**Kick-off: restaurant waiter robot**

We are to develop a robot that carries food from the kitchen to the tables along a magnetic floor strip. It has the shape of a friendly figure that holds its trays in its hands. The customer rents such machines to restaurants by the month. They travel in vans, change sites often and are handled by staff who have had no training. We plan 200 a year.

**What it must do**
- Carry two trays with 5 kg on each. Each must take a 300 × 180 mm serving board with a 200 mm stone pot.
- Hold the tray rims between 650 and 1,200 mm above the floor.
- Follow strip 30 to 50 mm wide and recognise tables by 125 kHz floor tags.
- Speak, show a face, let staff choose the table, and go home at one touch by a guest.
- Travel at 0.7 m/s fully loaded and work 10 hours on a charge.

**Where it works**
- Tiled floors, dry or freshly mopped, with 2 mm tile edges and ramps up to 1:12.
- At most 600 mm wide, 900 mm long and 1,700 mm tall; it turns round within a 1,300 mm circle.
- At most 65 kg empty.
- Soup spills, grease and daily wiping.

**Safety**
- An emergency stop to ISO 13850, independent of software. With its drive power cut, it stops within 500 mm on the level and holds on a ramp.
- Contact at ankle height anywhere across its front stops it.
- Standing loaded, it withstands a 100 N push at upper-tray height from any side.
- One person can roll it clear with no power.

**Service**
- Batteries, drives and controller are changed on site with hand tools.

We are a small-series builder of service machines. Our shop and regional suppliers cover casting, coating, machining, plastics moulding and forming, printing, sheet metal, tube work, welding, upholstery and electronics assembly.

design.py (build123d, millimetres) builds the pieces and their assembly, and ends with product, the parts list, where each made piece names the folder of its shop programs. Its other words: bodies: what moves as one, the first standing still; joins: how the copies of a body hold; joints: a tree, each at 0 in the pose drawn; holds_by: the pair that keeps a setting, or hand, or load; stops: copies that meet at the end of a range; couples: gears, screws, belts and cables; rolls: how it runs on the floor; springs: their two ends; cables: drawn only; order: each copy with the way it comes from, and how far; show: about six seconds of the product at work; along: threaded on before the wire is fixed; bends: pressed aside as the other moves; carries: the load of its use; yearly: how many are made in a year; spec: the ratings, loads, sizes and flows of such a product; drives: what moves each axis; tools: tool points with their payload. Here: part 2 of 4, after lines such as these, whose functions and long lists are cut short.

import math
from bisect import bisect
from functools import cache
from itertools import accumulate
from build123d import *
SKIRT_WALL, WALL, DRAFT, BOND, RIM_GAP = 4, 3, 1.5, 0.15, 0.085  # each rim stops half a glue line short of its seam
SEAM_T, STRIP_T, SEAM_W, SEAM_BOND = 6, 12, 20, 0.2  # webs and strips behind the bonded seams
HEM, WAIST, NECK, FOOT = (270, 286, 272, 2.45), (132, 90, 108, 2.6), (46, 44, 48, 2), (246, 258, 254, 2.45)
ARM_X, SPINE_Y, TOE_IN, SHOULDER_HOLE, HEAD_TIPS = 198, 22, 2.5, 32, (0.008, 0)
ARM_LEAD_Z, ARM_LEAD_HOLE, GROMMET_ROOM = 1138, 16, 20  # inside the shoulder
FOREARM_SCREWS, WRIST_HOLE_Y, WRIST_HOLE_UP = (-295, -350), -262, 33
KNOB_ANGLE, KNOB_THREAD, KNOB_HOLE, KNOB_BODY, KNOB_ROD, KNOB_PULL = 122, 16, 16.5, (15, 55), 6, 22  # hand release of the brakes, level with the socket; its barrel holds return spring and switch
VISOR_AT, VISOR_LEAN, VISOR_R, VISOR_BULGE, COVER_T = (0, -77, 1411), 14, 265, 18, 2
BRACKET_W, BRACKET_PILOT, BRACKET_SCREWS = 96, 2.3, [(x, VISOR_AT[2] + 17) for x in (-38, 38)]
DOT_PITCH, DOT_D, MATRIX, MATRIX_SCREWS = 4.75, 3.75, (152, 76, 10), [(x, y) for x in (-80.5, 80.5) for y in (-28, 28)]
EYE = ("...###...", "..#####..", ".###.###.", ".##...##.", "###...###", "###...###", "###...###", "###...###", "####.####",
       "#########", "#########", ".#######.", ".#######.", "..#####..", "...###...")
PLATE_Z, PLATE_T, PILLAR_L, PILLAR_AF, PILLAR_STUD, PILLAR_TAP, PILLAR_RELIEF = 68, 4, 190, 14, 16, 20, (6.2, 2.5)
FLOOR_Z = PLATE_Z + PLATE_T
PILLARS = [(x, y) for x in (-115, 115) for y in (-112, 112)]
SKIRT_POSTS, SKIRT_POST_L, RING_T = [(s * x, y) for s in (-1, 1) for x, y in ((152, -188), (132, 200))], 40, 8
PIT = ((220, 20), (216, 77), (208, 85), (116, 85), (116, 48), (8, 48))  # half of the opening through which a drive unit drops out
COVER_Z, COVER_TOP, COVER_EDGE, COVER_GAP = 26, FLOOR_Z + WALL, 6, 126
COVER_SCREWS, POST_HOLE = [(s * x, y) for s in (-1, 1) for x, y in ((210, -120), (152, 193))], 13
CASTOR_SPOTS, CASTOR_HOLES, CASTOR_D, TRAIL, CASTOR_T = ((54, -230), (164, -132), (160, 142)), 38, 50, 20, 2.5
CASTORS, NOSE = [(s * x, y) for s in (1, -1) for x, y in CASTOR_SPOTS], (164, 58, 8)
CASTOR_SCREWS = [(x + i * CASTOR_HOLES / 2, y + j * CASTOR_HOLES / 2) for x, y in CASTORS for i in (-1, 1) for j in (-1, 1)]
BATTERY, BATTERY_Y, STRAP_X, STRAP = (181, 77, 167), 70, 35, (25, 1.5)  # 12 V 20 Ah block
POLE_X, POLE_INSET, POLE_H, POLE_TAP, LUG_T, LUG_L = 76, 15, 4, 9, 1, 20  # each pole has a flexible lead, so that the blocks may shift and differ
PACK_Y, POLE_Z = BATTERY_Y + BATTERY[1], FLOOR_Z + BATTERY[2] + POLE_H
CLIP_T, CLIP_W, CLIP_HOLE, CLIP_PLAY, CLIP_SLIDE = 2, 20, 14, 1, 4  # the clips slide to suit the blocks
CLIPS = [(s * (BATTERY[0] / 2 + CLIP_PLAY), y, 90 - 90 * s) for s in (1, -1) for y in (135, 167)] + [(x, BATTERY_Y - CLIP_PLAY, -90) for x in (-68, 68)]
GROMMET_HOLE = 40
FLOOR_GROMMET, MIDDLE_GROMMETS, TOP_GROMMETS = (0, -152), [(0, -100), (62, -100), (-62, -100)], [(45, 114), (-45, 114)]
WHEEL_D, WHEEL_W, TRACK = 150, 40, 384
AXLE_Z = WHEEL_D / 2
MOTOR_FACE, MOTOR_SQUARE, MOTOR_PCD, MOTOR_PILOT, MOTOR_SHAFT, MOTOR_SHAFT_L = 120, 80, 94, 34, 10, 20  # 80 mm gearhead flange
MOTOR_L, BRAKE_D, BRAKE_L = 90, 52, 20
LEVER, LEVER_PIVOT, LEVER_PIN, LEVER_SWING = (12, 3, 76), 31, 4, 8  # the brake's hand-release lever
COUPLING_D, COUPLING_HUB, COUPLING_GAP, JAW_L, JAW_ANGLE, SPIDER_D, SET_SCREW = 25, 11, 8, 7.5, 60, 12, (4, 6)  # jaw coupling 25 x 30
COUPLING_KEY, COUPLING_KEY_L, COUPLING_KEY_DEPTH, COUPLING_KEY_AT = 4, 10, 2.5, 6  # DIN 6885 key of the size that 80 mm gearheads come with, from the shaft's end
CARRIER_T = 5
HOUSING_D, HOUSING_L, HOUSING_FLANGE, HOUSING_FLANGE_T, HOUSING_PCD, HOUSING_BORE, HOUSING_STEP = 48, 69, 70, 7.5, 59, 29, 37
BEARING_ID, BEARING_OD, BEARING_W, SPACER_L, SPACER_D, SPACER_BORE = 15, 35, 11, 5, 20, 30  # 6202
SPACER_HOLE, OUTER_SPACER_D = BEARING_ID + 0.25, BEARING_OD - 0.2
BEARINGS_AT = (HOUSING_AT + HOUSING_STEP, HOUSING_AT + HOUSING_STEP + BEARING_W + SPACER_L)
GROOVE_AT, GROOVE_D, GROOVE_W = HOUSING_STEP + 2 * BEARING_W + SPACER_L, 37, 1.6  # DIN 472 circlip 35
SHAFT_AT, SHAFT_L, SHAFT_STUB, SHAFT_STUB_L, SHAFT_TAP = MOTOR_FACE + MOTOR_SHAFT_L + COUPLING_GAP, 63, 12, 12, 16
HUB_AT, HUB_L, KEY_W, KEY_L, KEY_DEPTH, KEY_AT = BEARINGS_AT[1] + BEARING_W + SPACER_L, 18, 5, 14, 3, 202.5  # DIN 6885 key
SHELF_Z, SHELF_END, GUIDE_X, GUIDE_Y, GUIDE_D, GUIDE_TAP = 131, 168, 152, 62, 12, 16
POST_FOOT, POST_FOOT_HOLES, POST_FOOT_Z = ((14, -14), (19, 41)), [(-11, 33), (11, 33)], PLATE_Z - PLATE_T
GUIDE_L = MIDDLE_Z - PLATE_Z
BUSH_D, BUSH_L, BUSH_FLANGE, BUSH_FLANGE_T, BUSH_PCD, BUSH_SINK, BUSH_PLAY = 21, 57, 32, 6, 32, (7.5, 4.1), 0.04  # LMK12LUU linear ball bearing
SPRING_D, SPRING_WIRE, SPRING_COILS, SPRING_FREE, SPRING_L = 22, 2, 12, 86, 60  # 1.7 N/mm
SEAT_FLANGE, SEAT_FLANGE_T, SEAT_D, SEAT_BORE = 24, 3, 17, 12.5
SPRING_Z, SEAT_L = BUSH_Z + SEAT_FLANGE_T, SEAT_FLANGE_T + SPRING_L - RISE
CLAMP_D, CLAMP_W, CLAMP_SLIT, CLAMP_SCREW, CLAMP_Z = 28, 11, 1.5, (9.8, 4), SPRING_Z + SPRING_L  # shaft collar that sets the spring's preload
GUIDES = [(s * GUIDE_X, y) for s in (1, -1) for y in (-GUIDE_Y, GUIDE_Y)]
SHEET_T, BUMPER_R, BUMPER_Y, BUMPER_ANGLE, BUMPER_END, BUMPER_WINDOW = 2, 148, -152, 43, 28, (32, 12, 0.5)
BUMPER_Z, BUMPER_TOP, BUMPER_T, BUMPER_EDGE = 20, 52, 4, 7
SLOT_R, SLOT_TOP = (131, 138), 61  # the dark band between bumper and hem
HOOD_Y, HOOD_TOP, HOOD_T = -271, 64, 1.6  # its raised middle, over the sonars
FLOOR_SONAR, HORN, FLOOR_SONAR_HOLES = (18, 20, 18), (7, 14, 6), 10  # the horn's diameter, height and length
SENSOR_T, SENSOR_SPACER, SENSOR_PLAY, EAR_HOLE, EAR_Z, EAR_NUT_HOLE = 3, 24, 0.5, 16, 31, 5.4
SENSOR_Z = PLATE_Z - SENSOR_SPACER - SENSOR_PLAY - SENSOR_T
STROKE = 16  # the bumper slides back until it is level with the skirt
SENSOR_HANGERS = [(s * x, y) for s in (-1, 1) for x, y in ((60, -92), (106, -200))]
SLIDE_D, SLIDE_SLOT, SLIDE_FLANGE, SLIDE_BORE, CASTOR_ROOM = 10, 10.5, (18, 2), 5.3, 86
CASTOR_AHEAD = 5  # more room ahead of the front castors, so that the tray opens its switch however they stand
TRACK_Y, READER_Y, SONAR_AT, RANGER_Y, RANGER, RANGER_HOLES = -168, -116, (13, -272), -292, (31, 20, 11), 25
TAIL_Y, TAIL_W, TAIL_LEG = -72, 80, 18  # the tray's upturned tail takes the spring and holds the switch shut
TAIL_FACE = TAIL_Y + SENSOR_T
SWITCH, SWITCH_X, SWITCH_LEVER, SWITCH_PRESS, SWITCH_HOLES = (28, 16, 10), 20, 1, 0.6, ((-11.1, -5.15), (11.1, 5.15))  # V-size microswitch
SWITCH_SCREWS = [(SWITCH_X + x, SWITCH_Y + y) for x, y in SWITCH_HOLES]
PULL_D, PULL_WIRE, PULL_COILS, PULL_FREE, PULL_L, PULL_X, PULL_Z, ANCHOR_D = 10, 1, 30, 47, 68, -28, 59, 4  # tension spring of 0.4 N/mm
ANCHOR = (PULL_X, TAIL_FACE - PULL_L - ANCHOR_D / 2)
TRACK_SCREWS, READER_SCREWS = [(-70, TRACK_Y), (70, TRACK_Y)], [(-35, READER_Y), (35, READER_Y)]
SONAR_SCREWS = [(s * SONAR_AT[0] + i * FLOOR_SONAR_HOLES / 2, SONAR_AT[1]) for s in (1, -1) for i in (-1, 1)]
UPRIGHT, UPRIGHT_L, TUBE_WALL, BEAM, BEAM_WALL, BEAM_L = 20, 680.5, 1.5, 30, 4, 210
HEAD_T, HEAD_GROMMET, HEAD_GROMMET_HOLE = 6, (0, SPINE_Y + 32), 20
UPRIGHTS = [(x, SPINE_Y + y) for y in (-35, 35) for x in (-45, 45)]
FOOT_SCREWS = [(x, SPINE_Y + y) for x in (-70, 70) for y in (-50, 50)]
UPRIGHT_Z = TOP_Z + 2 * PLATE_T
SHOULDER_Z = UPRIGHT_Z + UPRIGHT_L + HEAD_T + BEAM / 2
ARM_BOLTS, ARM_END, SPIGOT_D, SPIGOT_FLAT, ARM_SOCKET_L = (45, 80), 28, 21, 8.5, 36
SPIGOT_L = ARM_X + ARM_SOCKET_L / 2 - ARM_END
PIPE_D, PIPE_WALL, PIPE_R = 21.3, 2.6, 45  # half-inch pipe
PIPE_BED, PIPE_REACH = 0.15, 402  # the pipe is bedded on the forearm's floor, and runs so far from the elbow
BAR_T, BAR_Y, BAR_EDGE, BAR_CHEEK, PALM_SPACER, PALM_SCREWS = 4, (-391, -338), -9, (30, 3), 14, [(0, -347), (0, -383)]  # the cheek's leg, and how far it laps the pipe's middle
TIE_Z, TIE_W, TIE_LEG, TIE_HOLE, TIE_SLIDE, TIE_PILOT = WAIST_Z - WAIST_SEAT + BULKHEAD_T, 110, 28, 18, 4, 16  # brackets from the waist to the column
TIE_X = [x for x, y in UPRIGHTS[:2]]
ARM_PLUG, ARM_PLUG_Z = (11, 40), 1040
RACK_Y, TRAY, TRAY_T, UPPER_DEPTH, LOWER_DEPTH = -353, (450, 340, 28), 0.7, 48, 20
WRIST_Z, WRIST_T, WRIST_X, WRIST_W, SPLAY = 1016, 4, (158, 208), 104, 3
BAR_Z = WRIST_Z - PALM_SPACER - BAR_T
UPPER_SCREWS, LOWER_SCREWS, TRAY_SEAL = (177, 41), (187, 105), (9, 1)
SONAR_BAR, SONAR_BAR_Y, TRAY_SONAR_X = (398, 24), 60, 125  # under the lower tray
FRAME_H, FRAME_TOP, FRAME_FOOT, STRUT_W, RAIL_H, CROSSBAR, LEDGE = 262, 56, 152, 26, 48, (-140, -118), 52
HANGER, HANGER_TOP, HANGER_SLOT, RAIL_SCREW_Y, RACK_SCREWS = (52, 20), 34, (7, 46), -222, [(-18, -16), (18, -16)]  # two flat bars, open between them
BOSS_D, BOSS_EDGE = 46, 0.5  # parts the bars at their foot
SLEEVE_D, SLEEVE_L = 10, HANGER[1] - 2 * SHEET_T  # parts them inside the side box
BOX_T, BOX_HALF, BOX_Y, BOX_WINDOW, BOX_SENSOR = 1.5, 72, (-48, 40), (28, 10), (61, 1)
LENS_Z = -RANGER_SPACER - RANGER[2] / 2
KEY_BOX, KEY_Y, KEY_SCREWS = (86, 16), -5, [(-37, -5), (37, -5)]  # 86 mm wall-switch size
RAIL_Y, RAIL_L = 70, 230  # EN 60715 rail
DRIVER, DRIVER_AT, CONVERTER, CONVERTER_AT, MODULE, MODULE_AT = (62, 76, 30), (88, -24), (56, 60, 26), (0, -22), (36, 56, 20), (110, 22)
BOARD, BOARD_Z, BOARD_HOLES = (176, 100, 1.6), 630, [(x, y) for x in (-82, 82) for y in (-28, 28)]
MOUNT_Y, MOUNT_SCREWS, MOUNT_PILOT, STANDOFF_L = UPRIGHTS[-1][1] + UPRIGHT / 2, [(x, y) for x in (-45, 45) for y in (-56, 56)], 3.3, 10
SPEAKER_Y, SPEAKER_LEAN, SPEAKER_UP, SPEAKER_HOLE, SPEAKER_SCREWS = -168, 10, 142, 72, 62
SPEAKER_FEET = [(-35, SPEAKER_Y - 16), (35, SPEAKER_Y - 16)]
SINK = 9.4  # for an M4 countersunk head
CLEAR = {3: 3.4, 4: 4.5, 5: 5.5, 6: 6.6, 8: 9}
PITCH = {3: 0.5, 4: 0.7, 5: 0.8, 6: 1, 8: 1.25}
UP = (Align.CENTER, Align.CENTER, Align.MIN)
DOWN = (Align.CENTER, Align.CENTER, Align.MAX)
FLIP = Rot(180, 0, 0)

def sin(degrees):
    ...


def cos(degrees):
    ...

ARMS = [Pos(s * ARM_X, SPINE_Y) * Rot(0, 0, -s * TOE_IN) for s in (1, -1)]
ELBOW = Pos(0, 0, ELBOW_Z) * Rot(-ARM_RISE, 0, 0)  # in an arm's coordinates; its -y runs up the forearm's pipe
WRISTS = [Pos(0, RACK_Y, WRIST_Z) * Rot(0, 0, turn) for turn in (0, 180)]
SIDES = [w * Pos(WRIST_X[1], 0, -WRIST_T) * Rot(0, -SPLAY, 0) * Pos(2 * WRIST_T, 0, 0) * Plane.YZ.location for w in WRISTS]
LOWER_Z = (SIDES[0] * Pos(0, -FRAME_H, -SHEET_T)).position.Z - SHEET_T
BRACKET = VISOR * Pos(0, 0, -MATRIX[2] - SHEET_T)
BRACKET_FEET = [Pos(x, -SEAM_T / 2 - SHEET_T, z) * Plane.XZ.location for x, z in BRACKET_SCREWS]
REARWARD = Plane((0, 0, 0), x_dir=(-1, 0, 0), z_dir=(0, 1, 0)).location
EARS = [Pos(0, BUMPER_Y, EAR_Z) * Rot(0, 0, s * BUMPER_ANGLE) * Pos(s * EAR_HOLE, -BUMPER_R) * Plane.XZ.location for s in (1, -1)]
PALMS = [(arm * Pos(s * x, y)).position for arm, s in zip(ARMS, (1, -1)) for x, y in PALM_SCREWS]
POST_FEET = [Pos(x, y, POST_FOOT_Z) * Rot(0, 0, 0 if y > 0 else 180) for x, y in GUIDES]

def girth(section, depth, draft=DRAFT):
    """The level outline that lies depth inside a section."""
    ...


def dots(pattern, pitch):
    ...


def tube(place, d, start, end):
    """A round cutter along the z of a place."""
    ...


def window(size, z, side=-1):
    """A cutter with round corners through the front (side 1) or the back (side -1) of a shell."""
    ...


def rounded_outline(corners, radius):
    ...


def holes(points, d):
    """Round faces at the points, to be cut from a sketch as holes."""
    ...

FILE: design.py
def make_matrix_bracket():
    """It holds the matrix at the visor's lean, from the former in the head."""
    wide, top = BRACKET_W / 2, MATRIX[1] / 2 - 3
    leg = Pos(0, top, -SHEET_T) * Rot(VISOR_LEAN - 90, 0, 0) * Pos(0, 0, SHEET_T)
    reach = -SEAM_T / 2 - 2 * SHEET_T - (BRACKET * leg).position.Y
    with BuildPart() as part:
        with BuildSketch():
            RectangleRounded(MATRIX[0] + 20, 2 * top, 4)
            with Locations((0, 5)):
                RectangleRounded(BRACKET_W - 4, 42, 4, mode=Mode.SUBTRACT)
            add(holes(MATRIX_SCREWS, 4.2), mode=Mode.SUBTRACT)
        extrude(amount=SHEET_T)
        add(flange((wide, top), (-wide, top), VISOR_LEAN - 90, reach, SHEET_T))
        add([leg * solid for solid in flange((wide, reach), (-wide, reach), -90, 21, SHEET_T)])
        add([tube(BRACKET.inverse() * foot, CLEAR[3], -SHEET_T - 1, 1) for foot in BRACKET_FEET], mode=Mode.SUBTRACT)
    return part.part


def make_dot_matrix():
    with BuildPart() as part:
        Box(MATRIX[0], MATRIX[1], MATRIX[2] - 1.6, align=DOWN)
        with BuildSketch(Plane.XY.offset(-MATRIX[2])):
            Rectangle(MATRIX[0] + 16, MATRIX[1])
            add(holes(MATRIX_SCREWS, 3.2), mode=Mode.SUBTRACT)
        extrude(amount=1.6)
        with Locations((0, 0, -MATRIX[2])):
            Box(24, 9, 9, align=DOWN)
    return part.part


def make_eye_dots():
    with BuildPart() as part:
        with BuildSketch():
            with Locations(dots(EYE, DOT_PITCH)):
                Rectangle(DOT_PITCH, DOT_PITCH)
        extrude(amount=0.3)
        with BuildSketch(Plane.XY.offset(0.3)):
            with Locations(dots(EYE, DOT_PITCH)):
                Circle(DOT_D / 2)
        extrude(amount=1.2)
    return part.part


# ---- Chassis ----
def flange(a, b, angle, leg, t):
    """A bend of radius t and its leg, on the right of the edge from a to b of a sheet that lies on z = 0. A positive angle folds up."""
    a, b, thick = Vector(*a), Vector(*b), Vector(0, 0, t)
    along = (b - a).normalized()
    hinge = Axis(a + thick * (2 if angle > 0 else -1), along * -math.copysign(1, angle))
    edge = Face(Wire.make_polygon([a, b, b + thick, a + thick]))
    return [Solid.revolve(edge, abs(angle), hinge), Solid.extrude(edge, along.cross(Vector(0, 0, 1)) * leg).rotate(hinge, abs(angle))]


def clip_places():
    return [Pos(x, y, FLOOR_Z) * Rot(0, 0, turn) for x, y, turn in CLIPS]


CLIP_SCREWS = [tuple((place * Pos(CLIP_HOLE, 0)).position)[:2] for place in clip_places()]
POST_FOOT_SCREWS = [tuple((foot * Pos(x, y)).position)[:2] for foot in POST_FEET for x, y in POST_FOOT_HOLES]
FLOOR_TAPS = {3: SWITCH_SCREWS, 4: [*CLIP_SCREWS, *COVER_SCREWS, ANCHOR], 5: SENSOR_HANGERS, 6: CASTOR_SCREWS + POST_FOOT_SCREWS}


def make_bottom_plate():
    with BuildPart() as part:
        with BuildSketch():
            add(girth(FOOT, COVER_EDGE + 2, 0))
            with Locations((0, CASTOR_SPOTS[0][1])):
                RectangleRounded(*NOSE)
            with PolarLocations(0, 2):
                add(rounded_outline([*PIT, *((x, -y) for x, y in PIT[::-1])], 4), mode=Mode.SUBTRACT)
            with Locations([(s * STRAP_X, PACK_Y + j * (BATTERY[1] + 2.5)) for s in (1, -1) for j in (1, -1)]):
                SlotOverall(STRAP[0] + 7, 5, mode=Mode.SUBTRACT)
            add(holes(PILLARS, CLEAR[8]) + holes(SKIRT_POSTS, CLEAR[5]) + holes([FLOOR_GROMMET], GROMMET_HOLE), mode=Mode.SUBTRACT)
            for d, points in FLOOR_TAPS.items():
                add(holes(points, d), mode=Mode.SUBTRACT)
        extrude(amount=PLATE_T)
    return part.part


def ears(at, size):
    """The two screws of a boxed unit that stands at that place."""
    return [(at[0], at[1] + s * (size[1] / 2 + 5)) for s in (-1, 1)]


DRIVERS = [(s * DRIVER_AT[0], DRIVER_AT[1]) for s in (1, -1)]
MODULES = [(s * MODULE_AT[0], MODULE_AT[1]) for s in (1, -1)]
DECK_SCREWS = [p for at in DRIVERS for p in ears(at, DRIVER)] + ears(CONVERTER_AT, CONVERTER)
MODULE_SCREWS = [p for at in MODULES for p in ears(at, MODULE)]
RAIL_SCREWS = [(s * (RAIL_L / 2 - 7), RAIL_Y) for s in (-1, 1)]


def make_middle_deck():
    with BuildPart() as part:
        with BuildSketch() as deck:
            Polygon(*[(s * x, s * y) for s in (1, -1) for x, y in ((SHELF_END, -80), (SHELF_END, 80), (128, 128), (-128, 128))], align=None)
            fillet(deck.vertices(), 15)
            add(holes(PILLARS, CLEAR[8]) + holes(GUIDES, CLEAR[6]) + holes(DECK_SCREWS + RAIL_SCREWS, 4) + holes(MIDDLE_GROMMETS, GROMMET_HOLE), mode=Mode.SUBTRACT)
        extrude(amount=PLATE_T)
    return part.part


def make_top_deck():
    with BuildPart() as part:
        with BuildSketch() as deck:
            half = [(52, SPEAKER_Y - 27), (132, -126), (132, 128), (80, 145)]
            Polygon(*half, *[(-x, y) for x, y in half[::-1]], align=None)
            fillet(deck.vertices(), 12)
            with Locations((0, -104)):
                RectangleRounded(130, 76, 20, mode=Mode.SUBTRACT)
            add(holes(PILLARS, CLEAR[8]) + holes(FOOT_SCREWS, CLEAR[6]) + holes(MODULE_SCREWS + SPEAKER_FEET, 4) + holes(TOP_GROMMETS, GROMMET_HOLE), mode=Mode.SUBTRACT)
        extrude(amount=PLATE_T)
    return part.part


def turned(outline):
    """Revolves an outline of diameters and lengths about z."""
    return Solid.revolve(Face(Wire.make_polygon([(d / 2, 0, z) for d, z in outline])), 360, Axis.Z)


def tapped(d, depth, start=0, way=1):
    """The outline of a blind tapped hole from the axis to its mouth; the tap drill runs three pitches deeper."""
    core, deep = d - PITCH[d], depth + 3 * PITCH[d]
    return [(size, start + way * z) for size, z in ((0, deep + 0.3 * core), (core, deep), (core, depth), (d, depth), (d, 0))]


def make_pillar():
    neck, relief = PILLAR_RELIEF[0], PILLAR_L + PILLAR_RELIEF[1]
    with BuildPart() as part:
        with BuildSketch():
            RegularPolygon(PILLAR_AF / 2, 6, major_radius=False)
        extrude(amount=PILLAR_L + PILLAR_STUD)
        add(turned([*tapped(8, PILLAR_TAP), (PILLAR_AF, 0), (PILLAR_AF + 4, 2), (PILLAR_AF + 4, PILLAR_L - 2), (PILLAR_AF, PILLAR_L), (neck, PILLAR_L), (neck, relief), (8, relief),
                    (8, PILLAR_L + PILLAR_STUD - 1), (6, PILLAR_L + PILLAR_STUD), (0, PILLAR_L + PILLAR_STUD)]), mode=Mode.INTERSECT)
    return part.part


def make_battery_clip():
    with BuildPart() as part:
        with BuildSketch():
            with Locations((2 * CLIP_T, 0)):
                Rectangle(18, CLIP_W, align=(Align.MIN, Align.CENTER))
            with Locations((CLIP_HOLE, 0)):
                SlotOverall(CLEAR[4] + CLIP_SLIDE, CLEAR[4], mode=Mode.SUBTRACT)
        extrude(amount=CLIP_T)
        add(flange((2 * CLIP_T, CLIP_W / 2), (2 * CLIP_T, -CLIP_W / 2), 90, 26, CLIP_T))
    return part.part


BLOCK_POLES = [(x, BATTERY[1] / 2 - POLE_INSET) for x in (-POLE_X, POLE_X)]


def make_battery():
    with BuildPart() as part:
        Box(*BATTERY, align=UP)
        fillet(part.edges().filter_by(Axis.Z), 3)
        with Locations([(x, y, BATTERY[2] + POLE_H) for x, y in BLOCK_POLES]):
            Cylinder(6, POLE_H, align=DOWN)
            Hole(5 / 2, POLE_TAP)
    return part.part


def make_ring_lug():
    with BuildPart() as part:
        with BuildSketch():
            Circle(5)
            Rectangle(LUG_L / 2 + 2, 5, align=(Align.MIN, Align.CENTER))
            Circle(5.3 / 2, mode=Mode.SUBTRACT)
        extrude(amount=LUG_T)
        add(tube(Pos(0, 0, LUG_T) * Rot(0, 90, 0), 6, LUG_L / 2, LUG_L))
    return part.part


def make_pole_boot():
    """It is pushed over the head of the pole's screw, and is open toward +x for the lug."""
    head = POLE_H + LUG_T
    with BuildPart() as part:
        add(turned([(18, 0.2), (18, head + 4), (13, head + 7), (0, head + 7), (0, head + 5), (8.2, head + 5), (8.2, head + 1), (14, head + 1), (14, 0.2)]))
        with Locations((6, 0)):
            Box(4, 12.6, head + 4, align=(Align.MIN, Align.CENTER, Align.MIN), mode=Mode.SUBTRACT)
        Box(6, 12.6, head + 1, align=(Align.MIN, Align.CENTER, Align.MIN), mode=Mode.SUBTRACT)
    return part.part


def make_battery_strap():
    wide, t = STRAP
    with BuildPart() as part:
        with BuildSketch(Plane.YZ):
            Rectangle(2 * BATTERY[1] + 2 * t, BATTERY[2] + PLATE_T + 2 * t)
            Rectangle(2 * BATTERY[1], BATTERY[2] + PLATE_T, mode=Mode.SUBTRACT)
        extrude(amount=wide / 2, both=True)
        with Locations((0, 0.6 * BATTERY[1], (BATTERY[2] + PLATE_T) / 2 + t)):  # cam buckle, under the hatch
            Box(wide + 6, 36, 9, align=UP)
    return part.part


def make_grommet(d=GROMMET_HOLE, t=PLATE_T):
    lip, bore = 1.15 * d, 0.85 * d
    with BuildPart() as part:
        add(turned([(bore, -2), (lip, -2), (lip, 0), (d, 0), (d, t), (lip, t), (lip, t + 2), (bore, t + 2)]))
    return part.part


def make_blind_grommet():
    d, lip = ARM_LEAD_HOLE, ARM_LEAD_HOLE + 3
    with BuildPart() as part:
        add(turned([(0, -1), (d - 3, -1), (d - 3, -WALL - 2), (d, -WALL - 2), (lip - 1, -WALL), (d, -WALL), (d, 0), (lip, 0), (lip - 2, 1), (0, 1)]))
    return part.part


def make_castor_plate():
    with BuildPart() as part:
        with BuildSketch():
            RectangleRounded(52, 52, 6)
            with GridLocations(CASTOR_HOLES, CASTOR_HOLES, 2, 2):
                Circle(CLEAR[6] / 2, mode=Mode.SUBTRACT)
        extrude(amount=-CASTOR_T)
        Cylinder(18, 7, align=DOWN)
    return part.part


def make_castor_fork():
    axle = CASTOR_D / 2 - PLATE_Z
    with BuildPart() as part:
        with BuildSketch(Plane.YZ):
            with Locations((TRAIL, axle)):
                Circle(7)
            Polygon((-12, -12), (TRAIL - 5, axle - 4), (TRAIL + 7, axle), (13, -12), align=None)
        extrude(amount=13, both=True)
        with Locations((0, 0, -15)):
            Box(22, 80, 60, align=DOWN, mode=Mode.SUBTRACT)
        with Locations((0, 0, -7.1)):
            Cylinder(18, 6, align=DOWN)
        add(tube(Pos(0, TRAIL, axle) * Rot(0, 90, 0), 6, -13.5, 13.5))
    return part.part


def make_castor_wheel():
    with BuildPart() as part:
        Cylinder(CASTOR_D / 2, 20)
        fillet(part.edges().filter_by(GeomType.CIRCLE), 4)
        Hole(3.05)
    return part.part


# ---- Drive unit ----
def on_circle(diameter, first=45):
    return [(diameter / 2 * cos(first + 90 * k), diameter / 2 * sin(first + 90 * k)) for k in range(4)]


SHELF_TOP = SHELF_Z + CARRIER_T - AXLE_Z
BUSH_SEATS = [Pos(x, SHELF_TOP, GUIDE_X - MOTOR_FACE) * Rot(-90, 0, 0) for x in (-GUIDE_Y, GUIDE_Y)]
BUSH_TAPS = [seat * Pos(x, y) for seat in BUSH_SEATS for x, y in on_circle(BUSH_PCD)]


def motor_bracket(drilled=True):
    top, wing, side = SHELF_Z - AXLE_Z - CARRIER_T, GUIDE_Y + 20, MOTOR_SQUARE / 2 + 2
    with BuildPart() as part:
        with BuildSketch() as web:
            half = [(side, -side), (side, 8), (wing, 30), (wing, top)]
            Polygon(*half, *[(-x, y) for x, y in half[::-1]], align=None)
            fillet(web.vertices().filter_by_position(Axis.Y, -side, top - 1), 6)
            add(holes([(0, 0)], MOTOR_PILOT + 0.4) + holes(on_circle(MOTOR_PCD), CLEAR[5]) + holes(on_circle(HOUSING_PCD, 0), 4), mode=Mode.SUBTRACT)
        extrude(amount=CARRIER_T)
        add(flange((wing, top), (-wing, top), 90, SHELF_END - MOTOR_FACE - 2 * CARRIER_T, CARRIER_T))
        add([tube(seat, BUSH_D + 0.3, -CARRIER_T - 1, 1) for seat in BUSH_SEATS], mode=Mode.SUBTRACT)
        if drilled:
            add([tube(place, 4, -CARRIER_T - 1, 1) for place in BUSH_TAPS], mode=Mode.SUBTRACT)
    return part.part


def make_motor_bracket():
    return motor_bracket()


def make_gearmotor():
    pivot = Pos(0, LEVER_PIVOT, -MOTOR_L - BRAKE_L / 2) * Rot(0, 90, 0)
    with BuildPart() as part:
        with BuildSketch():
            RectangleRounded(MOTOR_SQUARE, MOTOR_SQUARE, 6)
        extrude(amount=-52)
        Cylinder(38, MOTOR_L, align=DOWN)
        chamfer(part.edges().sort_by(Axis.Z)[0], 3)
        Cylinder(BRAKE_D / 2, MOTOR_L + BRAKE_L, align=DOWN)  # spring-applied brake
        with Locations([pivot * Pos(0, -2, s * (LEVER[0] / 2 + 1.7)) for s in (1, -1)]):  # lugs for its release lever
            Box(10, 12, 3)
        add(tube(pivot, LEVER_PIN + 0.1, -LEVER[0], LEVER[0]), mode=Mode.SUBTRACT)
        Cylinder(MOTOR_PILOT / 2 - 0.02, 7, align=UP)
        with Locations((0, 34, -70)):  # socket for the winding and Hall leads
            Box(16, 10, 16, align=(Align.CENTER, Align.MIN, Align.CENTER))
        add([tube(Pos(x, y), 5, -12, 0) for x, y in on_circle(MOTOR_PCD)] + [tube(Pos(), MOTOR_SHAFT + 0.1, -20, 7)], mode=Mode.SUBTRACT)
    return part.part


def make_release_lever():
    """Swung away from the motor, it lifts the brake's armature; the brake's own springs bring it back."""
    wide, t, long = LEVER
    with BuildPart() as part:
        with BuildSketch():
            with Locations((0, -3)):
                Rectangle(wide, long + 3, align=(Align.CENTER, Align.MIN))
            with Locations((0, long)):
                Circle(wide / 2)
                Circle(1.25, mode=Mode.SUBTRACT)
        extrude(amount=t / 2, both=True)
        add(tube(Rot(0, 90, 0), LEVER_PIN, -wide / 2 - 3.5, wide / 2 + 3.5))
    return part.part


def make_release_control():
    """The fixed part of a pull control that springs back when let go; its switch opens as soon as the knob leaves its seat."""
    d, long = KNOB_BODY
    with BuildPart() as part:
        add(turned([(0, -long), (d, -long), (d, -14), (KNOB_THREAD, -14), (KNOB_THREAD, 0), (22, 0), (22, 2), (20, 3), (0, 3)]))
        add(tube(Pos(), KNOB_ROD + 0.1, -KNOB_PULL - 12, 3), mode=Mode.SUBTRACT)
    return part.part


def make_release_knob():
    with BuildPart() as part:
        add(turned([(0, -KNOB_PULL - 10), (KNOB_ROD, -KNOB_PULL - 10), (KNOB_ROD, 3), (11, 3), (11, 11), (28, 15), (28, 19), (22, 22), (0, 23)]))
    return part.part


def coupling_keyway(d, middle):
    """The cutter of a keyway in a shaft of that diameter."""
    with BuildPart(mode=Mode.PRIVATE) as cutter:
        with BuildSketch(Plane.ZX.offset(d / 2 - COUPLING_KEY_DEPTH)):
            with Locations((middle, 0)):
                SlotOverall(COUPLING_KEY_L, COUPLING_KEY)
        extrude(amount=COUPLING_KEY)
    return cutter.part


def make_gearmotor_shaft():
    with BuildPart() as part:
        add(turned([(0, -20), (MOTOR_SHAFT - 0.02, -20), (MOTOR_SHAFT - 0.02, MOTOR_SHAFT_L - 0.5), (MOTOR_SHAFT - 1, MOTOR_SHAFT_L), (0, MOTOR_SHAFT_L)]))
        add(coupling_keyway(MOTOR_SHAFT, MOTOR_SHAFT_L - COUPLING_KEY_AT), mode=Mode.SUBTRACT)
    return part.part


def jaws(inner, angle, length, middles):
    section = Face(Wire.make_polygon([(d / 2, 0, z) for d, z in ((inner, 0), (COUPLING_D, 0), (COUPLING_D, length), (inner, length))]))
    return [Solid.revolve(section.rotate(Axis.Z, middle - angle / 2), angle, Axis.Z) for middle in middles]


HUB_SCREW = Pos(0, 0, -COUPLING_HUB / 2) * Rot(90, 0, 0)


def coupling_hub(bore):
    """Its jaws stand on z = 0; the keyway is roofed over the key, and the set screw lies opposite."""
    with BuildPart() as part:
        Cylinder(COUPLING_D / 2, COUPLING_HUB, align=DOWN)
        Hole(bore / 2)
        Box(COUPLING_KEY + 0.03, bore / 2 + 1.8, COUPLING_HUB, align=(Align.CENTER, Align.MIN, Align.MAX), mode=Mode.SUBTRACT)
        add(tube(HUB_SCREW, SET_SCREW[0], 0, COUPLING_D), mode=Mode.SUBTRACT)
        add(jaws(SPIDER_D + 1, JAW_ANGLE, JAW_L, (45, 225)))
    return part.part


def make_spider():
    t = 2 * JAW_L - COUPLING_GAP
    with BuildPart() as part:
        Cylinder(SPIDER_D / 2, t, align=UP)
        add(jaws(SPIDER_D - 2, 90 - JAW_ANGLE, t, (0, 90, 180, 270)))
    return part.part


HOUSING_OUTSIDE = [(HOUSING_FLANGE - 1, 0), (HOUSING_FLANGE, 0.5), (HOUSING_FLANGE, HOUSING_FLANGE_T), (HOUSING_D, HOUSING_FLANGE_T), (HOUSING_D, HOUSING_L - 1), (HOUSING_D - 2, HOUSING_L)]
HOUSING_SEAT = [(BEARING_OD + 1, HOUSING_L), (BEARING_OD, HOUSING_L - 0.5), (BEARING_OD, GROOVE_AT + GROOVE_W), (GROOVE_D, GROOVE_AT + GROOVE_W), (GROOVE_D, GROOVE_AT),
                (BEARING_OD, GROOVE_AT), (BEARING_OD, HOUSING_STEP), (HOUSING_BORE, HOUSING_STEP)]
HOUSING_RECESS = [(HOUSING_BORE, 4), (MOTOR_PILOT, 4), (MOTOR_PILOT, 0.5), (MOTOR_PILOT + 1, 0)]


def make_bearing_housing():
    with BuildPart() as part:
        add(turned(HOUSING_OUTSIDE + HOUSING_SEAT + HOUSING_RECESS))
        add([tube(Pos(x, y), CLEAR[4], 0, HOUSING_FLANGE_T) for x, y in on_circle(HOUSING_PCD, 0)], mode=Mode.SUBTRACT)
    return part.part


SHAFT_SHOULDER, SHAFT_SEAT_END = BEARINGS_AT[0] - SHAFT_AT, BEARINGS_AT[1] + BEARING_W - SHAFT_AT
SHAFT_OUTSIDE = [(SHAFT_STUB - 1.02, 0), (SHAFT_STUB - 0.02, 0.5), (SHAFT_STUB - 0.02, SHAFT_STUB_L), (SPACER_D, SHAFT_STUB_L), (SPACER_D, SHAFT_SHOULDER), (BEARING_ID + 0.01, SHAFT_SHOULDER),
                 (BEARING_ID + 0.01, SHAFT_SEAT_END), (BEARING_ID - 0.03, SHAFT_SEAT_END + 1), (BEARING_ID - 0.03, SHAFT_L - 0.5), (BEARING_ID - 1.03, SHAFT_L)]

def make_wheel_shaft():
    with BuildPart() as part:
        add(turned([(0, 0), *SHAFT_OUTSIDE, *tapped(6, SHAFT_TAP, SHAFT_L, -1)[::-1]]))
        add(coupling_keyway(SHAFT_STUB, COUPLING_KEY_AT), mode=Mode.SUBTRACT)
        with BuildSketch(Plane.ZX.offset(BEARING_ID / 2 - KEY_DEPTH)):
            with Locations((KEY_AT - SHAFT_AT, 0)):
                SlotOverall(KEY_L, KEY_W)
        extrude(amount=KEY_W, mode=Mode.SUBTRACT)
    return part.part


def sleeve(outside, bore, length, edge=0):
    with BuildPart() as part:
        Cylinder(outside / 2, length, align=UP)
        Hole(bore / 2)
        if edge:
            chamfer(part.edges().filter_by(GeomType.CIRCLE), edge)
    return part.part


def make_inner_spacer():
    return sleeve(SPACER_D, SPACER_HOLE, SPACER_L)


def make_outer_spacer():
    return sleeve(OUTER_SPACER_D, SPACER_BORE, SPACER_L)


def make_circlip():
    with BuildPart() as part:
        with BuildSketch():
            Circle(GROOVE_D / 2)
            Circle(GROOVE_D / 2 - 3.4, mode=Mode.SUBTRACT)
            with Locations((0, GROOVE_D / 2)):
                Rectangle(9, 12, mode=Mode.SUBTRACT)
        extrude(amount=1.5)
    return part.part


def make_key(wide, long):
    with BuildPart() as part:
        with BuildSketch(Plane.ZX):
            SlotOverall(long - 0.1, wide - 0.02)
        extrude(amount=wide)
    return part.part


def make_wheel_centre():
    hub, half = HUB_AT - TRACK / 2, WHEEL_W / 2
    with BuildPart() as part:
        add(turned([(BEARING_ID, hub), (30, hub), (34, 6), (112, 6), (116, -half), (124, -half), (124, half), (116, half), (112, 13), (38, 13), (34, hub + HUB_L), (BEARING_ID, hub + HUB_L)]))
        with Locations((0, BEARING_ID / 2, 0)):
            Box(KEY_W + 0.03, 4.6, WHEEL_W, mode=Mode.SUBTRACT)
        with PolarLocations(38, 6):
            Hole(11)
    return part.part


def make_tyre():
    with BuildPart() as part:
        Cylinder(WHEEL_D / 2, WHEEL_W)
        fillet(part.edges().filter_by(GeomType.CIRCLE), 6)
        Hole(62)
    return part.part


def make_linear_bearing():
    with BuildPart() as part:
        with BuildSketch():
            RectangleRounded(BUSH_FLANGE, BUSH_FLANGE, 4)
        extrude(amount=-BUSH_FLANGE_T)
        Cylinder(BUSH_D / 2, BUSH_L, align=DOWN)
        Hole((GUIDE_D + BUSH_PLAY) / 2)
        with Locations(on_circle(BUSH_PCD)):
            CounterBoreHole(CLEAR[4] / 2, BUSH_SINK[0] / 2, BUSH_SINK[1], BUSH_FLANGE_T)
    return part.part


GUIDE_TIP = [(GUIDE_D - 1.6, 0), (GUIDE_D, 0.8)]


def make_guide_post():
    """Hardened and ground shaft, tapped at both ends; its screws are tightened last, where the bearings have put it."""
    with BuildPart() as part:
        add(turned([*tapped(6, GUIDE_TAP), *GUIDE_TIP, *((d, GUIDE_L - z) for d, z in GUIDE_TIP[::-1]), *tapped(6, GUIDE_TAP, GUIDE_L, -1)[::-1]]))
    return part.part


SEAT_OUTSIDE = [(SEAT_D - 1, SEAT_L), (SEAT_D, SEAT_L - 0.5), (SEAT_D, SEAT_FLANGE_T), (SEAT_FLANGE, SEAT_FLANGE_T), (SEAT_FLANGE, 0)]


def make_spring_seat():
    """It stands on the bearing and guides the spring; its top meets the collar at the end of the rise."""
    with BuildPart() as part:
        add(turned([(SEAT_BORE, 0), (SEAT_BORE, SEAT_L), *SEAT_OUTSIDE]))
    return part.part


COLLAR_SCREW = Pos(*CLAMP_SCREW, CLAMP_W / 2) * REARWARD


def make_spring_collar():
    with BuildPart() as part:
        add(sleeve(CLAMP_D, GUIDE_D, CLAMP_W, 0.5))
        Box(CLAMP_D, CLAMP_SLIT, CLAMP_W, align=(Align.MIN, Align.CENTER, Align.MIN), mode=Mode.SUBTRACT)
        add([tube(COLLAR_SCREW, d, start, CLAMP_D) for d, start in ((4, -CLAMP_D), (CLEAR[4], -CLAMP_SCREW[1]), (7.3, 0))], mode=Mode.SUBTRACT)
    return part.part


def make_post_foot():
    """It carries the buffer and the post's lower end."""
    with BuildPart() as part:
        with BuildSketch():
            add(rounded_outline([*POST_FOOT, *((-x, y) for x, y in POST_FOOT[::-1])], 5))
            add(holes([(0, 0), *POST_FOOT_HOLES], CLEAR[6]), mode=Mode.SUBTRACT)
        extrude(amount=PLATE_T)
    return part.part


def make_spring():
    return sleeve(SPRING_D, SPRING_D - 2 * SPRING_WIRE, SPRING_L)


# ---- Bumper and floor sensors ----
def on_bumper(s, along, radius):
    """A point beside the straight end of the bumper on side s."""
    return s * (radius * sin(BUMPER_ANGLE) + along * cos(BUMPER_ANGLE)), BUMPER_Y - radius * cos(BUMPER_ANGLE) + along * sin(BUMPER_ANGLE)


BUMPER_AXIS = Axis((0, BUMPER_Y, 0), (0, 0, 1))
HORNS = [Pos(s * SONAR_AT[0], SONAR_AT[1], SENSOR_Z + SENSOR_T + HORN[1]) * Plane.XZ.location for s in (1, -1)]


def across_bumper(angle):
    """The upright plane through the bumper's axis at that angle from straight ahead; its x runs outward."""
    return Plane((0, BUMPER_Y, 0), x_dir=(sin(angle), -cos(angle), 0), z_dir=(-cos(angle), -sin(angle), 0))


def sonar_room():
    wide, deep = 2 * SONAR_AT[0] + FLOOR_SONAR[0] + 3, FLOOR_SONAR[1] + 4
    return Solid.make_box(wide, deep, HOOD_TOP - HOOD_T - SENSOR_Z, Plane((-wide / 2, SONAR_AT[1] - deep / 2, SENSOR_Z)))


def make_bumper():
    """A round-shouldered nose over the edge of the sensor tray; a touch anywhere on it slides both back."""
    outer, under = BUMPER_R + BUMPER_T, BUMPER_TOP - BUMPER_T
    with BuildPart() as part:
        with BuildSketch(mode=Mode.PRIVATE) as section:
            Polygon((BUMPER_R, BUMPER_Z), (outer, BUMPER_Z), (outer, BUMPER_TOP), (SLOT_R[0], BUMPER_TOP), (SLOT_R[0], under), (BUMPER_R, under), align=None)
            for corner, radius in (((outer, BUMPER_TOP), BUMPER_EDGE), ((BUMPER_R, under), BUMPER_EDGE - BUMPER_T), ((outer, BUMPER_Z), BUMPER_T / 2)):
                fillet(section.vertices().sort_by_distance(corner)[0], radius)
        with BuildSketch(mode=Mode.PRIVATE) as end:  # an upstand closes the gap under the hem, and places the hood
            add(section.sketch)
            with Locations((SLOT_R[0], BUMPER_TOP)):
                Rectangle(SLOT_R[1] - SLOT_R[0] - 3, HOOD_TOP - BUMPER_TOP, align=Align.MIN)
        revolve(across_bumper(-BUMPER_ANGLE) * section.sketch, BUMPER_AXIS, 2 * BUMPER_ANGLE)
        for s in (1, -1):
            extrude(across_bumper(s * BUMPER_ANGLE) * end.sketch, amount=BUMPER_END, dir=across_bumper(s * BUMPER_ANGLE).z_dir * -s)
        add([sonar_room(), window(BUMPER_WINDOW, SENSOR_Z - RANGER[2] / 2, side=1)], mode=Mode.SUBTRACT)
        add([tube(ear, CLEAR[4], -1, BUMPER_T + 1) for ear in EARS], mode=Mode.SUBTRACT)
    return part.part


def make_sonar_hood():
    """The dark band on top of the bumper; the two sonars look out through it."""
    with BuildPart() as part:
        with Locations((0, BUMPER_Y, SLOT_TOP)):
            Cylinder(SLOT_R[1], HOOD_TOP - SLOT_TOP, align=UP)
        split(bisect_by=Plane.XZ.offset(-HOOD_Y))
        with BuildSketch(across_bumper(0.1 - BUMPER_ANGLE)):
            with Locations((SLOT_R[0], BUMPER_TOP)):
                Rectangle(SLOT_R[1] - SLOT_R[0], SLOT_TOP - BUMPER_TOP, align=Align.MIN)
        revolve(axis=BUMPER_AXIS, revolution_arc=2 * (BUMPER_ANGLE - 0.1))
        add([sonar_room(), *(tube(horn, HORN[0] + 0.6, 0, 30) for horn in HORNS)], mode=Mode.SUBTRACT)
    return part.part


def make_floor_sonar():
    d, high, long = HORN
    mouth = Pos(0, -FLOOR_SONAR[1] / 2 - long, high) * Plane.XZ.location
    with BuildPart() as part:
        Box(*FLOOR_SONAR, align=UP)
        add(tube(mouth, d, -long, 0))
        add([mouth * turned([(0, -4), (1, -4), (d - 1.5, 0), (0, 0)]), *(tube(Pos(s * FLOOR_SONAR_HOLES / 2, 0), 3, 0, 6) for s in (-1, 1))], mode=Mode.SUBTRACT)
    return part.part


def make_bumper_switch():
    wide, deep, high = SWITCH
    with BuildPart() as part:
        with BuildSketch():
            RectangleRounded(wide, deep, 2)
            add(holes(SWITCH_HOLES, 3.1), mode=Mode.SUBTRACT)
        extrude(amount=-high)
    return part.part


def make_bumper_switch_lever():
    """A leaf that switches 2 off its case; it is drawn as the tray's tail holds it, pressed past that point."""
    foot, tip, t = SWITCH[1] / 2, SWITCH[1] / 2 + SWITCH_LEVER + SWITCH_PRESS, 0.4
    with BuildPart() as part:
        with BuildSketch(Plane.XY.offset(-SWITCH[2] / 2)):
            back = [(-12, foot), (-9, foot), *((x, foot + SWITCH_LEVER - t) for x in (-8, 10)), (11, tip - t), (14, tip - t)]
            Polygon(*back, *[(x, y + t) for x, y in back[::-1]], align=None)
        extrude(amount=2, both=True)
    return part.part


SLIDE_OUTSIDE = [(SLIDE_D - 0.6, SENSOR_T + SENSOR_PLAY), (SLIDE_D, SENSOR_T + SENSOR_PLAY - 0.3), (SLIDE_D, 0), (SLIDE_FLANGE[0], 0), (SLIDE_FLANGE[0], -SLIDE_FLANGE[1])]


def make_slide_bush():
    """It is screwed tight against its spacer; the sensor tray rides on its flange."""
    with BuildPart() as part:
        add(turned([(SLIDE_BORE, -SLIDE_FLANGE[1]), (SLIDE_BORE, SENSOR_T + SENSOR_PLAY), *SLIDE_OUTSIDE]))
    return part.part


def make_spring_anchor():
    hook = PULL_Z - PLATE_Z
    head = hook - PULL_D / 2 - 0.2
    with BuildPart() as part:
        add(turned([(0, PLATE_T), (ANCHOR_D, PLATE_T), (ANCHOR_D, hook + 0.8), (2.8, hook + 0.8), (2.8, hook - 0.8), (ANCHOR_D, hook - 0.8), (ANCHOR_D, head), (7, head), (7, head - 2), (0, head - 2)]))
        with BuildSketch():
            RegularPolygon(3.5, 6, major_radius=False)
        extrude(amount=-3)
    return part.part


def make_bumper_spring():
    return sleeve(PULL_D, PULL_D - 2 * PULL_WIRE, PULL_L)


RANGER_STUDS = [(s * RANGER_HOLES / 2, RANGER_Y + 5) for s in (-1, 1)]


def sensor_tray(drilled=True):
    """It carries the bumper and the floor sensors, and slides on four bushes; the ends of their slots are its stops."""
    front, edge = BUMPER_R - 0.5, BUMPER_R - 2 * SENSOR_T
    with BuildPart() as part:
        with BuildSketch():
            with BuildLine():
                ThreePointArc(on_bumper(-1, 0, front), (0, BUMPER_Y - front), on_bumper(1, 0, front))  # backs the bumper
                half = [on_bumper(1, 0, front), on_bumper(1, 0, edge), on_bumper(1, BUMPER_END - 2, edge), (119, -228), (119, -186), (76, -146), (76, TAIL_Y - 6), (TAIL_W / 2, TAIL_Y - 6), (TAIL_W / 2, TAIL_Y)]
                Polyline(*half, *[(-x, y) for x, y in half[::-1]])
            make_face()
            with Locations(FLOOR_GROMMET):
                SlotOverall(36, 16, rotation=90, mode=Mode.SUBTRACT)
            with Locations([(x, y - STROKE / 2) for x, y in SENSOR_HANGERS]):
                SlotOverall(STROKE + SLIDE_D, SLIDE_SLOT, rotation=90, mode=Mode.SUBTRACT)
            with Locations([(x, y - CASTOR_AHEAD / 2) for x, y in CASTORS[::len(CASTOR_SPOTS)]]):
                SlotOverall(CASTOR_ROOM + CASTOR_AHEAD, CASTOR_ROOM, rotation=90, mode=Mode.SUBTRACT)
            add(holes(TRACK_SCREWS + READER_SCREWS, CLEAR[4]) + holes(SONAR_SCREWS, CLEAR[3]) + holes(RANGER_STUDS, 3) + holes([(0, RANGER_Y + 5)], 9), mode=Mode.SUBTRACT)
        extrude(amount=SENSOR_T)
        add(flange(on_bumper(1, 6, edge), on_bumper(1, BUMPER_END - 2, edge), -90, 14, SENSOR_T))
        add(flange(on_bumper(-1, BUMPER_END - 2, edge), on_bumper(-1, 6, edge), -90, 14, SENSOR_T))
        add(flange((TAIL_W / 2, TAIL_Y), (-TAIL_W / 2, TAIL_Y), 90, TAIL_LEG, SENSOR_T))
        add(tube(Pos(PULL_X, TAIL_FACE, PULL_Z - SENSOR_Z) * REARWARD, 3, -1, SENSOR_T + 1), mode=Mode.SUBTRACT)
        if drilled:
            add([tube(Pos(0, 0, -SENSOR_Z) * ear, EAR_NUT_HOLE, -5, 1) for ear in EARS], mode=Mode.SUBTRACT)
    return part.part


def make_sensor_tray():
    return sensor_tray()


def hung_sensor(size, screws, socket_y):
    with BuildPart() as part:
        Box(*size, align=DOWN)
        fillet(part.edges().filter_by(Axis.Z), 3)
        with Locations((0, socket_y)):
            Cylinder(4, 3, align=UP)
        add([tube(Pos(x, 0), 4, -9, 0) for x, y in screws], mode=Mode.SUBTRACT)
    return part.part


def make_track_sensor():
    return hung_sensor((160, 26, 17), TRACK_SCREWS, 8)


def make_card_reader():
    return hung_sensor((90, 70, 16), READER_SCREWS, -29)


def make_sonar():
    with BuildPart() as part:
        Box(42, 12, 20, align=UP)
        add([tube(Pos(x, 0, 12.5) * Rot(90, 0, 0), 14, 0, 11) for x in (-10, 10)])
        add([tube(Pos(x, 0, 12.5) * Rot(90, 0, 0), 11, 10, 11) for x in (-10, 10)] + [tube(Pos(x, 0), 3, 0, 6) for x in (-16, 16)], mode=Mode.SUBTRACT)
    return part.part


def make_ranger():
    """It lies on z = 0 and looks toward -y."""
    with BuildPart() as part:
        Box(*RANGER, align=UP)
        add([tube(Pos(x, 0, RANGER[2] / 2) * Rot(90, 0, 0), 8, 0, RANGER[1] / 2 + 0.8) for x in (-7, 7)])
        add([tube(Pos(s * RANGER_HOLES / 2, 5), 3.2, 0, RANGER[2]) for s in (-1, 1)], mode=Mode.SUBTRACT)
    return part.part


# ---- Column and arm supports ----
def make_column_foot():
    with BuildPart() as part:
        with BuildSketch():
            with Locations((0, SPINE_Y)):
                RectangleRounded(164, 124, 8)
            add(holes(FOOT_SCREWS, CLEAR[6]), mode=Mode.SUBTRACT)
        extrude(amount=PLATE_T)
    return part.part


def make_column_head():
    with BuildPart() as part:
        with BuildSketch():
            with Locations((0, SPINE_Y)):
                RectangleRounded(126, 102, 8)
            add(holes([HEAD_GROMMET], HEAD_GROMMET_HOLE) + holes(UPRIGHTS, 8), mode=Mode.SUBTRACT)
        extrude(amount=HEAD_T)
    return part.part


def box_tube(wide, deep, length, wall=TUBE_WALL):
    with BuildPart(mode=Mode.PRIVATE) as part:
        with BuildSketch():
            RectangleRounded(wide, deep, 2 * wall)
            RectangleRounded(wide - 2 * wall, deep - 2 * wall, wall, mode=Mode.SUBTRACT)
        extrude(amount=length)
    return part.part


TIE_HEIGHT = TIE_Z + TIE_HOLE - UPRIGHT_Z


def make_front_upright():
    with BuildPart() as part:
        add(box_tube(UPRIGHT, UPRIGHT, UPRIGHT_L))
        add(tube(Pos(0, 0, TIE_HEIGHT) * Plane.XZ.location, MOUNT_PILOT, 0, UPRIGHT), mode=Mode.SUBTRACT)
    return part.part


MOUNT_HEIGHTS = sorted({TIE_HEIGHT, *(BOARD_Z + y - UPRIGHT_Z for x, y in MOUNT_SCREWS)})


def make_rear_upright():
    with BuildPart() as part:
        add(box_tube(UPRIGHT, UPRIGHT, UPRIGHT_L))
        add([tube(Pos(0, 0, z) * REARWARD, MOUNT_PILOT, 0, UPRIGHT) for z in MOUNT_HEIGHTS], mode=Mode.SUBTRACT)
    return part.part


def make_waist_bracket():
    """It ties the shells to the column; its slots take up the difference between them."""
    with BuildPart() as part:
        with BuildSketch():
            with Locations((0, 2 * SHEET_T)):
                Rectangle(TIE_W, TIE_LEG - 2 * SHEET_T, align=(Align.CENTER, Align.MIN))
        extrude(amount=SHEET_T)
        add(flange((-TIE_W / 2, 2 * SHEET_T), (TIE_W / 2, 2 * SHEET_T), 90, TIE_LEG - 2 * SHEET_T, SHEET_T))
        for plane in (Plane.XY, Plane.XZ):
            with BuildSketch(plane):
                with Locations([(x, TIE_HOLE) for x in TIE_X]):
                    SlotOverall(CLEAR[4] + TIE_SLIDE, CLEAR[4], rotation=90)
            extrude(amount=2 * SHEET_T, both=True, mode=Mode.SUBTRACT)
    return part.part


def make_arm_plug():
    d, long = ARM_PLUG
    with BuildPart() as part:
        Cylinder(d / 2, long, align=UP)
        with Locations((-d / 2 - 1, 0, long / 2)):
            Box(d / 2 + 1, d + 3, long / 2, align=(Align.MIN, Align.CENTER, Align.CENTER))
    return part.part


BEAM_BOLTS = [s * x for s in (1, -1) for x in ARM_BOLTS]


def make_shoulder_beam():
    with BuildPart() as part:
        add(Rot(0, 90, 0) * Pos(0, 0, -BEAM_L / 2) * box_tube(BEAM, BEAM, BEAM_L, BEAM_WALL))
        add([tube(Pos(x, 0) * REARWARD, CLEAR[8], 0, BEAM) for x in BEAM_BOLTS], mode=Mode.SUBTRACT)
    return part.part


SPIGOT_TIP = [(SPIGOT_D - 2, 0), (SPIGOT_D, 1)]
SPIGOT_HOLES = [Pos(0, SPIGOT_FLAT, x - ARM_END) * REARWARD for x in (*ARM_BOLTS, ARM_X)]


def make_arm_spigot():
    """Screws draw its flat against the inside of the rear walls of the beam and of the arm's socket."""
    with BuildPart() as part:
        add(turned([(0, 0), *SPIGOT_TIP, *((d, SPIGOT_L - z) for d, z in SPIGOT_TIP[::-1]), (0, SPIGOT_L)]))
        split(bisect_by=Plane.ZX.offset(SPIGOT_FLAT), keep=Keep.BOTTOM)
        add([tube(place, 8, -SPIGOT_D, 1) for place in SPIGOT_HOLES], mode=Mode.SUBTRACT)
    return part.part


def make_arm_socket():
    """A length of the beam's tube, welded on top of the arm's pipe; the upper arm passes over it."""
    with BuildPart() as part:
        add(Rot(0, 90, 0) * Pos(0, 0, -ARM_SOCKET_L / 2) * box_tube(BEAM, BEAM, ARM_SOCKET_L, BEAM_WALL))
        add(tube(REARWARD, CLEAR[8], 0, BEAM), mode=Mode.SUBTRACT)
    return part.part


def pipe_line(s):
    """The corners of an arm support from its socket to the hand, on side s."""
    return [(ARMS[s < 0] * place).position for place in (Pos(0, 0, SHOULDER_Z - BEAM / 2), ELBOW, ELBOW * Pos(0, -PIPE_REACH))]


def pipe_taps(s):
    return [ARMS[s < 0] * ELBOW * Pos(0, y, -PIPE_D / 2) * FLIP for y in FOREARM_SCREWS]


def arm_support(s):
    with BuildPart() as part:
        with BuildLine() as path:
            FilletPolyline(pipe_line(s), radius=PIPE_R)
        with BuildSketch(Plane(pipe_line(s)[0])):
            Circle(PIPE_D / 2)
            Circle(PIPE_D / 2 - PIPE_WALL, mode=Mode.SUBTRACT)
        sweep(path=path.wire())
        add([tube(place, 5, -PIPE_D / 2, 1) for place in pipe_taps(s)], mode=Mode.SUBTRACT)
    return part.part


def make_left_arm_support():
    return arm_support(1)


def make_right_arm_support():
    return arm_support(-1)


def tray_bar(drilled=True):
    """An angle inside the hand: its cheek is welded to the side of the pipe, and its level top takes the rack."""
    fold = PIPE_D / 2 - BAR_T
    with BuildPart() as part:
        with BuildSketch() as top:
            with Locations((BAR_EDGE, BAR_Y[0])):
                Rectangle(fold - BAR_EDGE, BAR_Y[1] - BAR_Y[0], align=Align.MIN)
            fillet(top.vertices().group_by(Axis.X)[0], 4)
        extrude(amount=BAR_T)
        add(flange((fold, BAR_Y[0] + 14), (fold, BAR_Y[1]), -90, BAR_CHEEK[0], BAR_T))
        split(bisect_by=Plane(Pos(0, 0, -BAR_Z) * ELBOW).offset(-BAR_CHEEK[1]))
        if drilled:
            add([tube(Pos(x, y), 4, 0, BAR_T) for x, y in PALM_SCREWS], mode=Mode.SUBTRACT)
    return part.part


def make_tray_bar():
    return tray_bar()


# ---- Rack and trays ----
UPPER_HOLES = [(UPPER_SCREWS[0], y * UPPER_SCREWS[1]) for y in (-1, 1)]


def wrist_holes(s):
    """The two countersunk holes over the hand on side s, in the coordinates of its bracket."""
    return [(s * p.X, s * (p.Y - RACK_Y)) for p in PALMS if p.X * s > 0]


def wrist_bracket(s, drilled=True):
    with BuildPart() as part:
        with BuildSketch() as plate:
            with Locations((sum(WRIST_X) / 2, 0)):
                Rectangle(WRIST_X[1] - WRIST_X[0], WRIST_W)
            fillet(plate.vertices().group_by(Axis.X)[0], 6)
            add(holes(UPPER_HOLES, 4), mode=Mode.SUBTRACT)
        extrude(amount=WRIST_T)
        if drilled:
            with Locations([(x, y, WRIST_T) for x, y in wrist_holes(s)]):
                CounterSinkHole(CLEAR[4] / 2, SINK / 2, counter_sink_angle=90)
        add(flange((WRIST_X[1], -30), (WRIST_X[1], 30), SPLAY - 90, 25, WRIST_T))
        add([tube(WRISTS[0].inverse() * SIDES[0] * Pos(x, y), CLEAR[5], -5, 1) for x, y in RACK_SCREWS], mode=Mode.SUBTRACT)
    return part.part


def make_left_wrist_bracket():
    return wrist_bracket(1)


def make_right_wrist_bracket():
    return wrist_bracket(-1)


def strut(y, inset=0):
    """A point on the sloping edge of a side frame, or inset from it."""
    return FRAME_TOP - (FRAME_FOOT - FRAME_TOP) * y / FRAME_H - inset, y


def make_side_frame():
    slope = math.degrees(math.atan2(FRAME_H, FRAME_FOOT - FRAME_TOP))
    with BuildPart() as part:
        with BuildSketch():
            Polygon(strut(-FRAME_H), strut(0), (-FRAME_TOP, 0), (-FRAME_FOOT, -FRAME_H), align=None)
            with BuildSketch(mode=Mode.SUBTRACT) as windows:
                for low, high in ((RAIL_H - FRAME_H, CROSSBAR[0]), (CROSSBAR[1], -44)):
                    a, b = strut(low, STRUT_W), strut(high, STRUT_W)
                    Polygon(a, b, (-b[0], high), (-a[0], low), align=None)
                fillet(windows.vertices(), 10)
            for s in (1, -1):
                add(holes([(s * strut(y, STRUT_W / 2 + 1)[0], y) for y in (-64, -94, -124, -154)] + [(s * x, sum(CROSSBAR) / 2) for x in (38, 64)], 6), mode=Mode.SUBTRACT)
                with Locations([(s * strut(y, STRUT_W / 2 + 2)[0], y) for y in (-186, -224)]):
                    SlotOverall(24, 6, rotation=-s * slope, mode=Mode.SUBTRACT)
            add(holes(RACK_SCREWS + [(0, RAIL_SCREW_Y)], CLEAR[5]), mode=Mode.SUBTRACT)
        extrude(amount=SHEET_T)
        low, high = strut(8 - FRAME_H), strut(BOX_Y[0] - 4)
        add(flange(low, high, 90, 7, SHEET_T) + flange((-high[0], high[1]), (-low[0], low[1]), 90, 7, SHEET_T))
        add(flange((6 - FRAME_FOOT, -FRAME_H), (FRAME_FOOT - 6, -FRAME_H), -90 - SPLAY, LEDGE, SHEET_T))
        for y, d in ((LOWER_SCREWS[1], EAR_NUT_HOLE), (SONAR_BAR_Y, 4)):  # nuts for the pan, and a stud for the sonar bar at whichever end is in front
            add([tube(SIDES[0].inverse() * Pos(LOWER_SCREWS[0], RACK_Y + s * y, LOWER_Z), d, -5, 1) for s in (1, -1)], mode=Mode.SUBTRACT)
    return part.part


HANGER_SLOT_Y = RAIL_SCREW_Y + (HANGER_SLOT[1] - HANGER_SLOT[0]) / 2


def hanger_bar(slotted):
    with BuildPart() as part:
        with BuildSketch() as bar:
            with Locations((0, RAIL_SCREW_Y)):
                Rectangle(HANGER[0], HANGER_TOP - RAIL_SCREW_Y, align=(Align.CENTER, Align.MIN))
                Circle(HANGER[0] / 2)
            fillet(bar.vertices().group_by(Axis.Y)[-1], 3)
            add(holes(RACK_SCREWS, CLEAR[5]), mode=Mode.SUBTRACT)
            if slotted:
                with Locations((0, HANGER_SLOT_Y)):
                    SlotOverall(HANGER_SLOT[1], HANGER_SLOT[0], rotation=90, mode=Mode.SUBTRACT)
            else:
                add(holes([(0, RAIL_SCREW_Y)], 5), mode=Mode.SUBTRACT)
        extrude(amount=SHEET_T)
    return part.part


def make_hanger():
    """The outer bar; a flush stud in its foot goes through boss, strap and side frame."""
    return hanger_bar(slotted=False)


def make_hanger_strap():
    """The inner bar, which lies on the side frame."""
    return hanger_bar(slotted=True)


BOSS_RIM = [(BOSS_D - 2 * BOSS_EDGE, 0), (BOSS_D, BOSS_EDGE)]


def make_hanger_boss():
    with BuildPart() as part:
        Cylinder(BOSS_D / 2, SLEEVE_L, align=UP)
        chamfer(part.edges().filter_by(GeomType.CIRCLE), BOSS_EDGE)
        Hole(CLEAR[5] / 2)
    return part.part


def make_rack_sleeve():
    return sleeve(SLEEVE_D, CLEAR[5], SLEEVE_L)


def box_studs(s):
    return [(-s * (BOX_SENSOR[0] - 5), BOX_SENSOR[1] + y * RANGER_HOLES / 2) for y in (-1, 1)]


def side_box(s):
    low, high = BOX_Y
    leg = HANGER[1] - BOX_T
    with BuildPart() as part:
        with BuildSketch():
            with Locations((0, (low + high) / 2)):
                Rectangle(2 * BOX_HALF, high - low)
            add(holes(RACK_SCREWS, 6.4) + holes(box_studs(s), 3), mode=Mode.SUBTRACT)
            if s < 0:
                add(holes(KEY_SCREWS, CLEAR[4]) + holes([(-37, -30)], 10), mode=Mode.SUBTRACT)
        extrude(amount=BOX_T)
        add(flange((BOX_HALF, low), (BOX_HALF, high - 1), -90, leg, BOX_T) + flange((-BOX_HALF, high - 1), (-BOX_HALF, low), -90, leg, BOX_T))
        add(flange((BOX_HALF - 1, high), (1 - BOX_HALF, high), -90, leg, BOX_T))
        with Locations((-s * BOX_HALF, BOX_SENSOR[1], LENS_Z)):
            Box(10, *BOX_WINDOW, mode=Mode.SUBTRACT)
    return part.part


def make_left_side_box():
    return side_box(1)


def make_right_side_box():
    return side_box(-1)


def make_touch_key():
    wide, deep = KEY_BOX
    with BuildPart() as part:
        with BuildSketch():
            RectangleRounded(wide, wide, 3)
        extrude(amount=deep)
        chamfer(part.edges().group_by(Axis.Z)[-1], 1)
        Box(56, 56, 6, align=UP, mode=Mode.SUBTRACT)
        with Locations((0, 0, deep)):
            Box(36, 40, 1, align=DOWN, mode=Mode.SUBTRACT)
        add([tube(Pos(x, y - KEY_Y), 4, 0, 9) for x, y in KEY_SCREWS], mode=Mode.SUBTRACT)
    return part.part


def make_key_light():
    with BuildPart() as part:
        Box(36, 40, 1, align=DOWN)
    return part.part
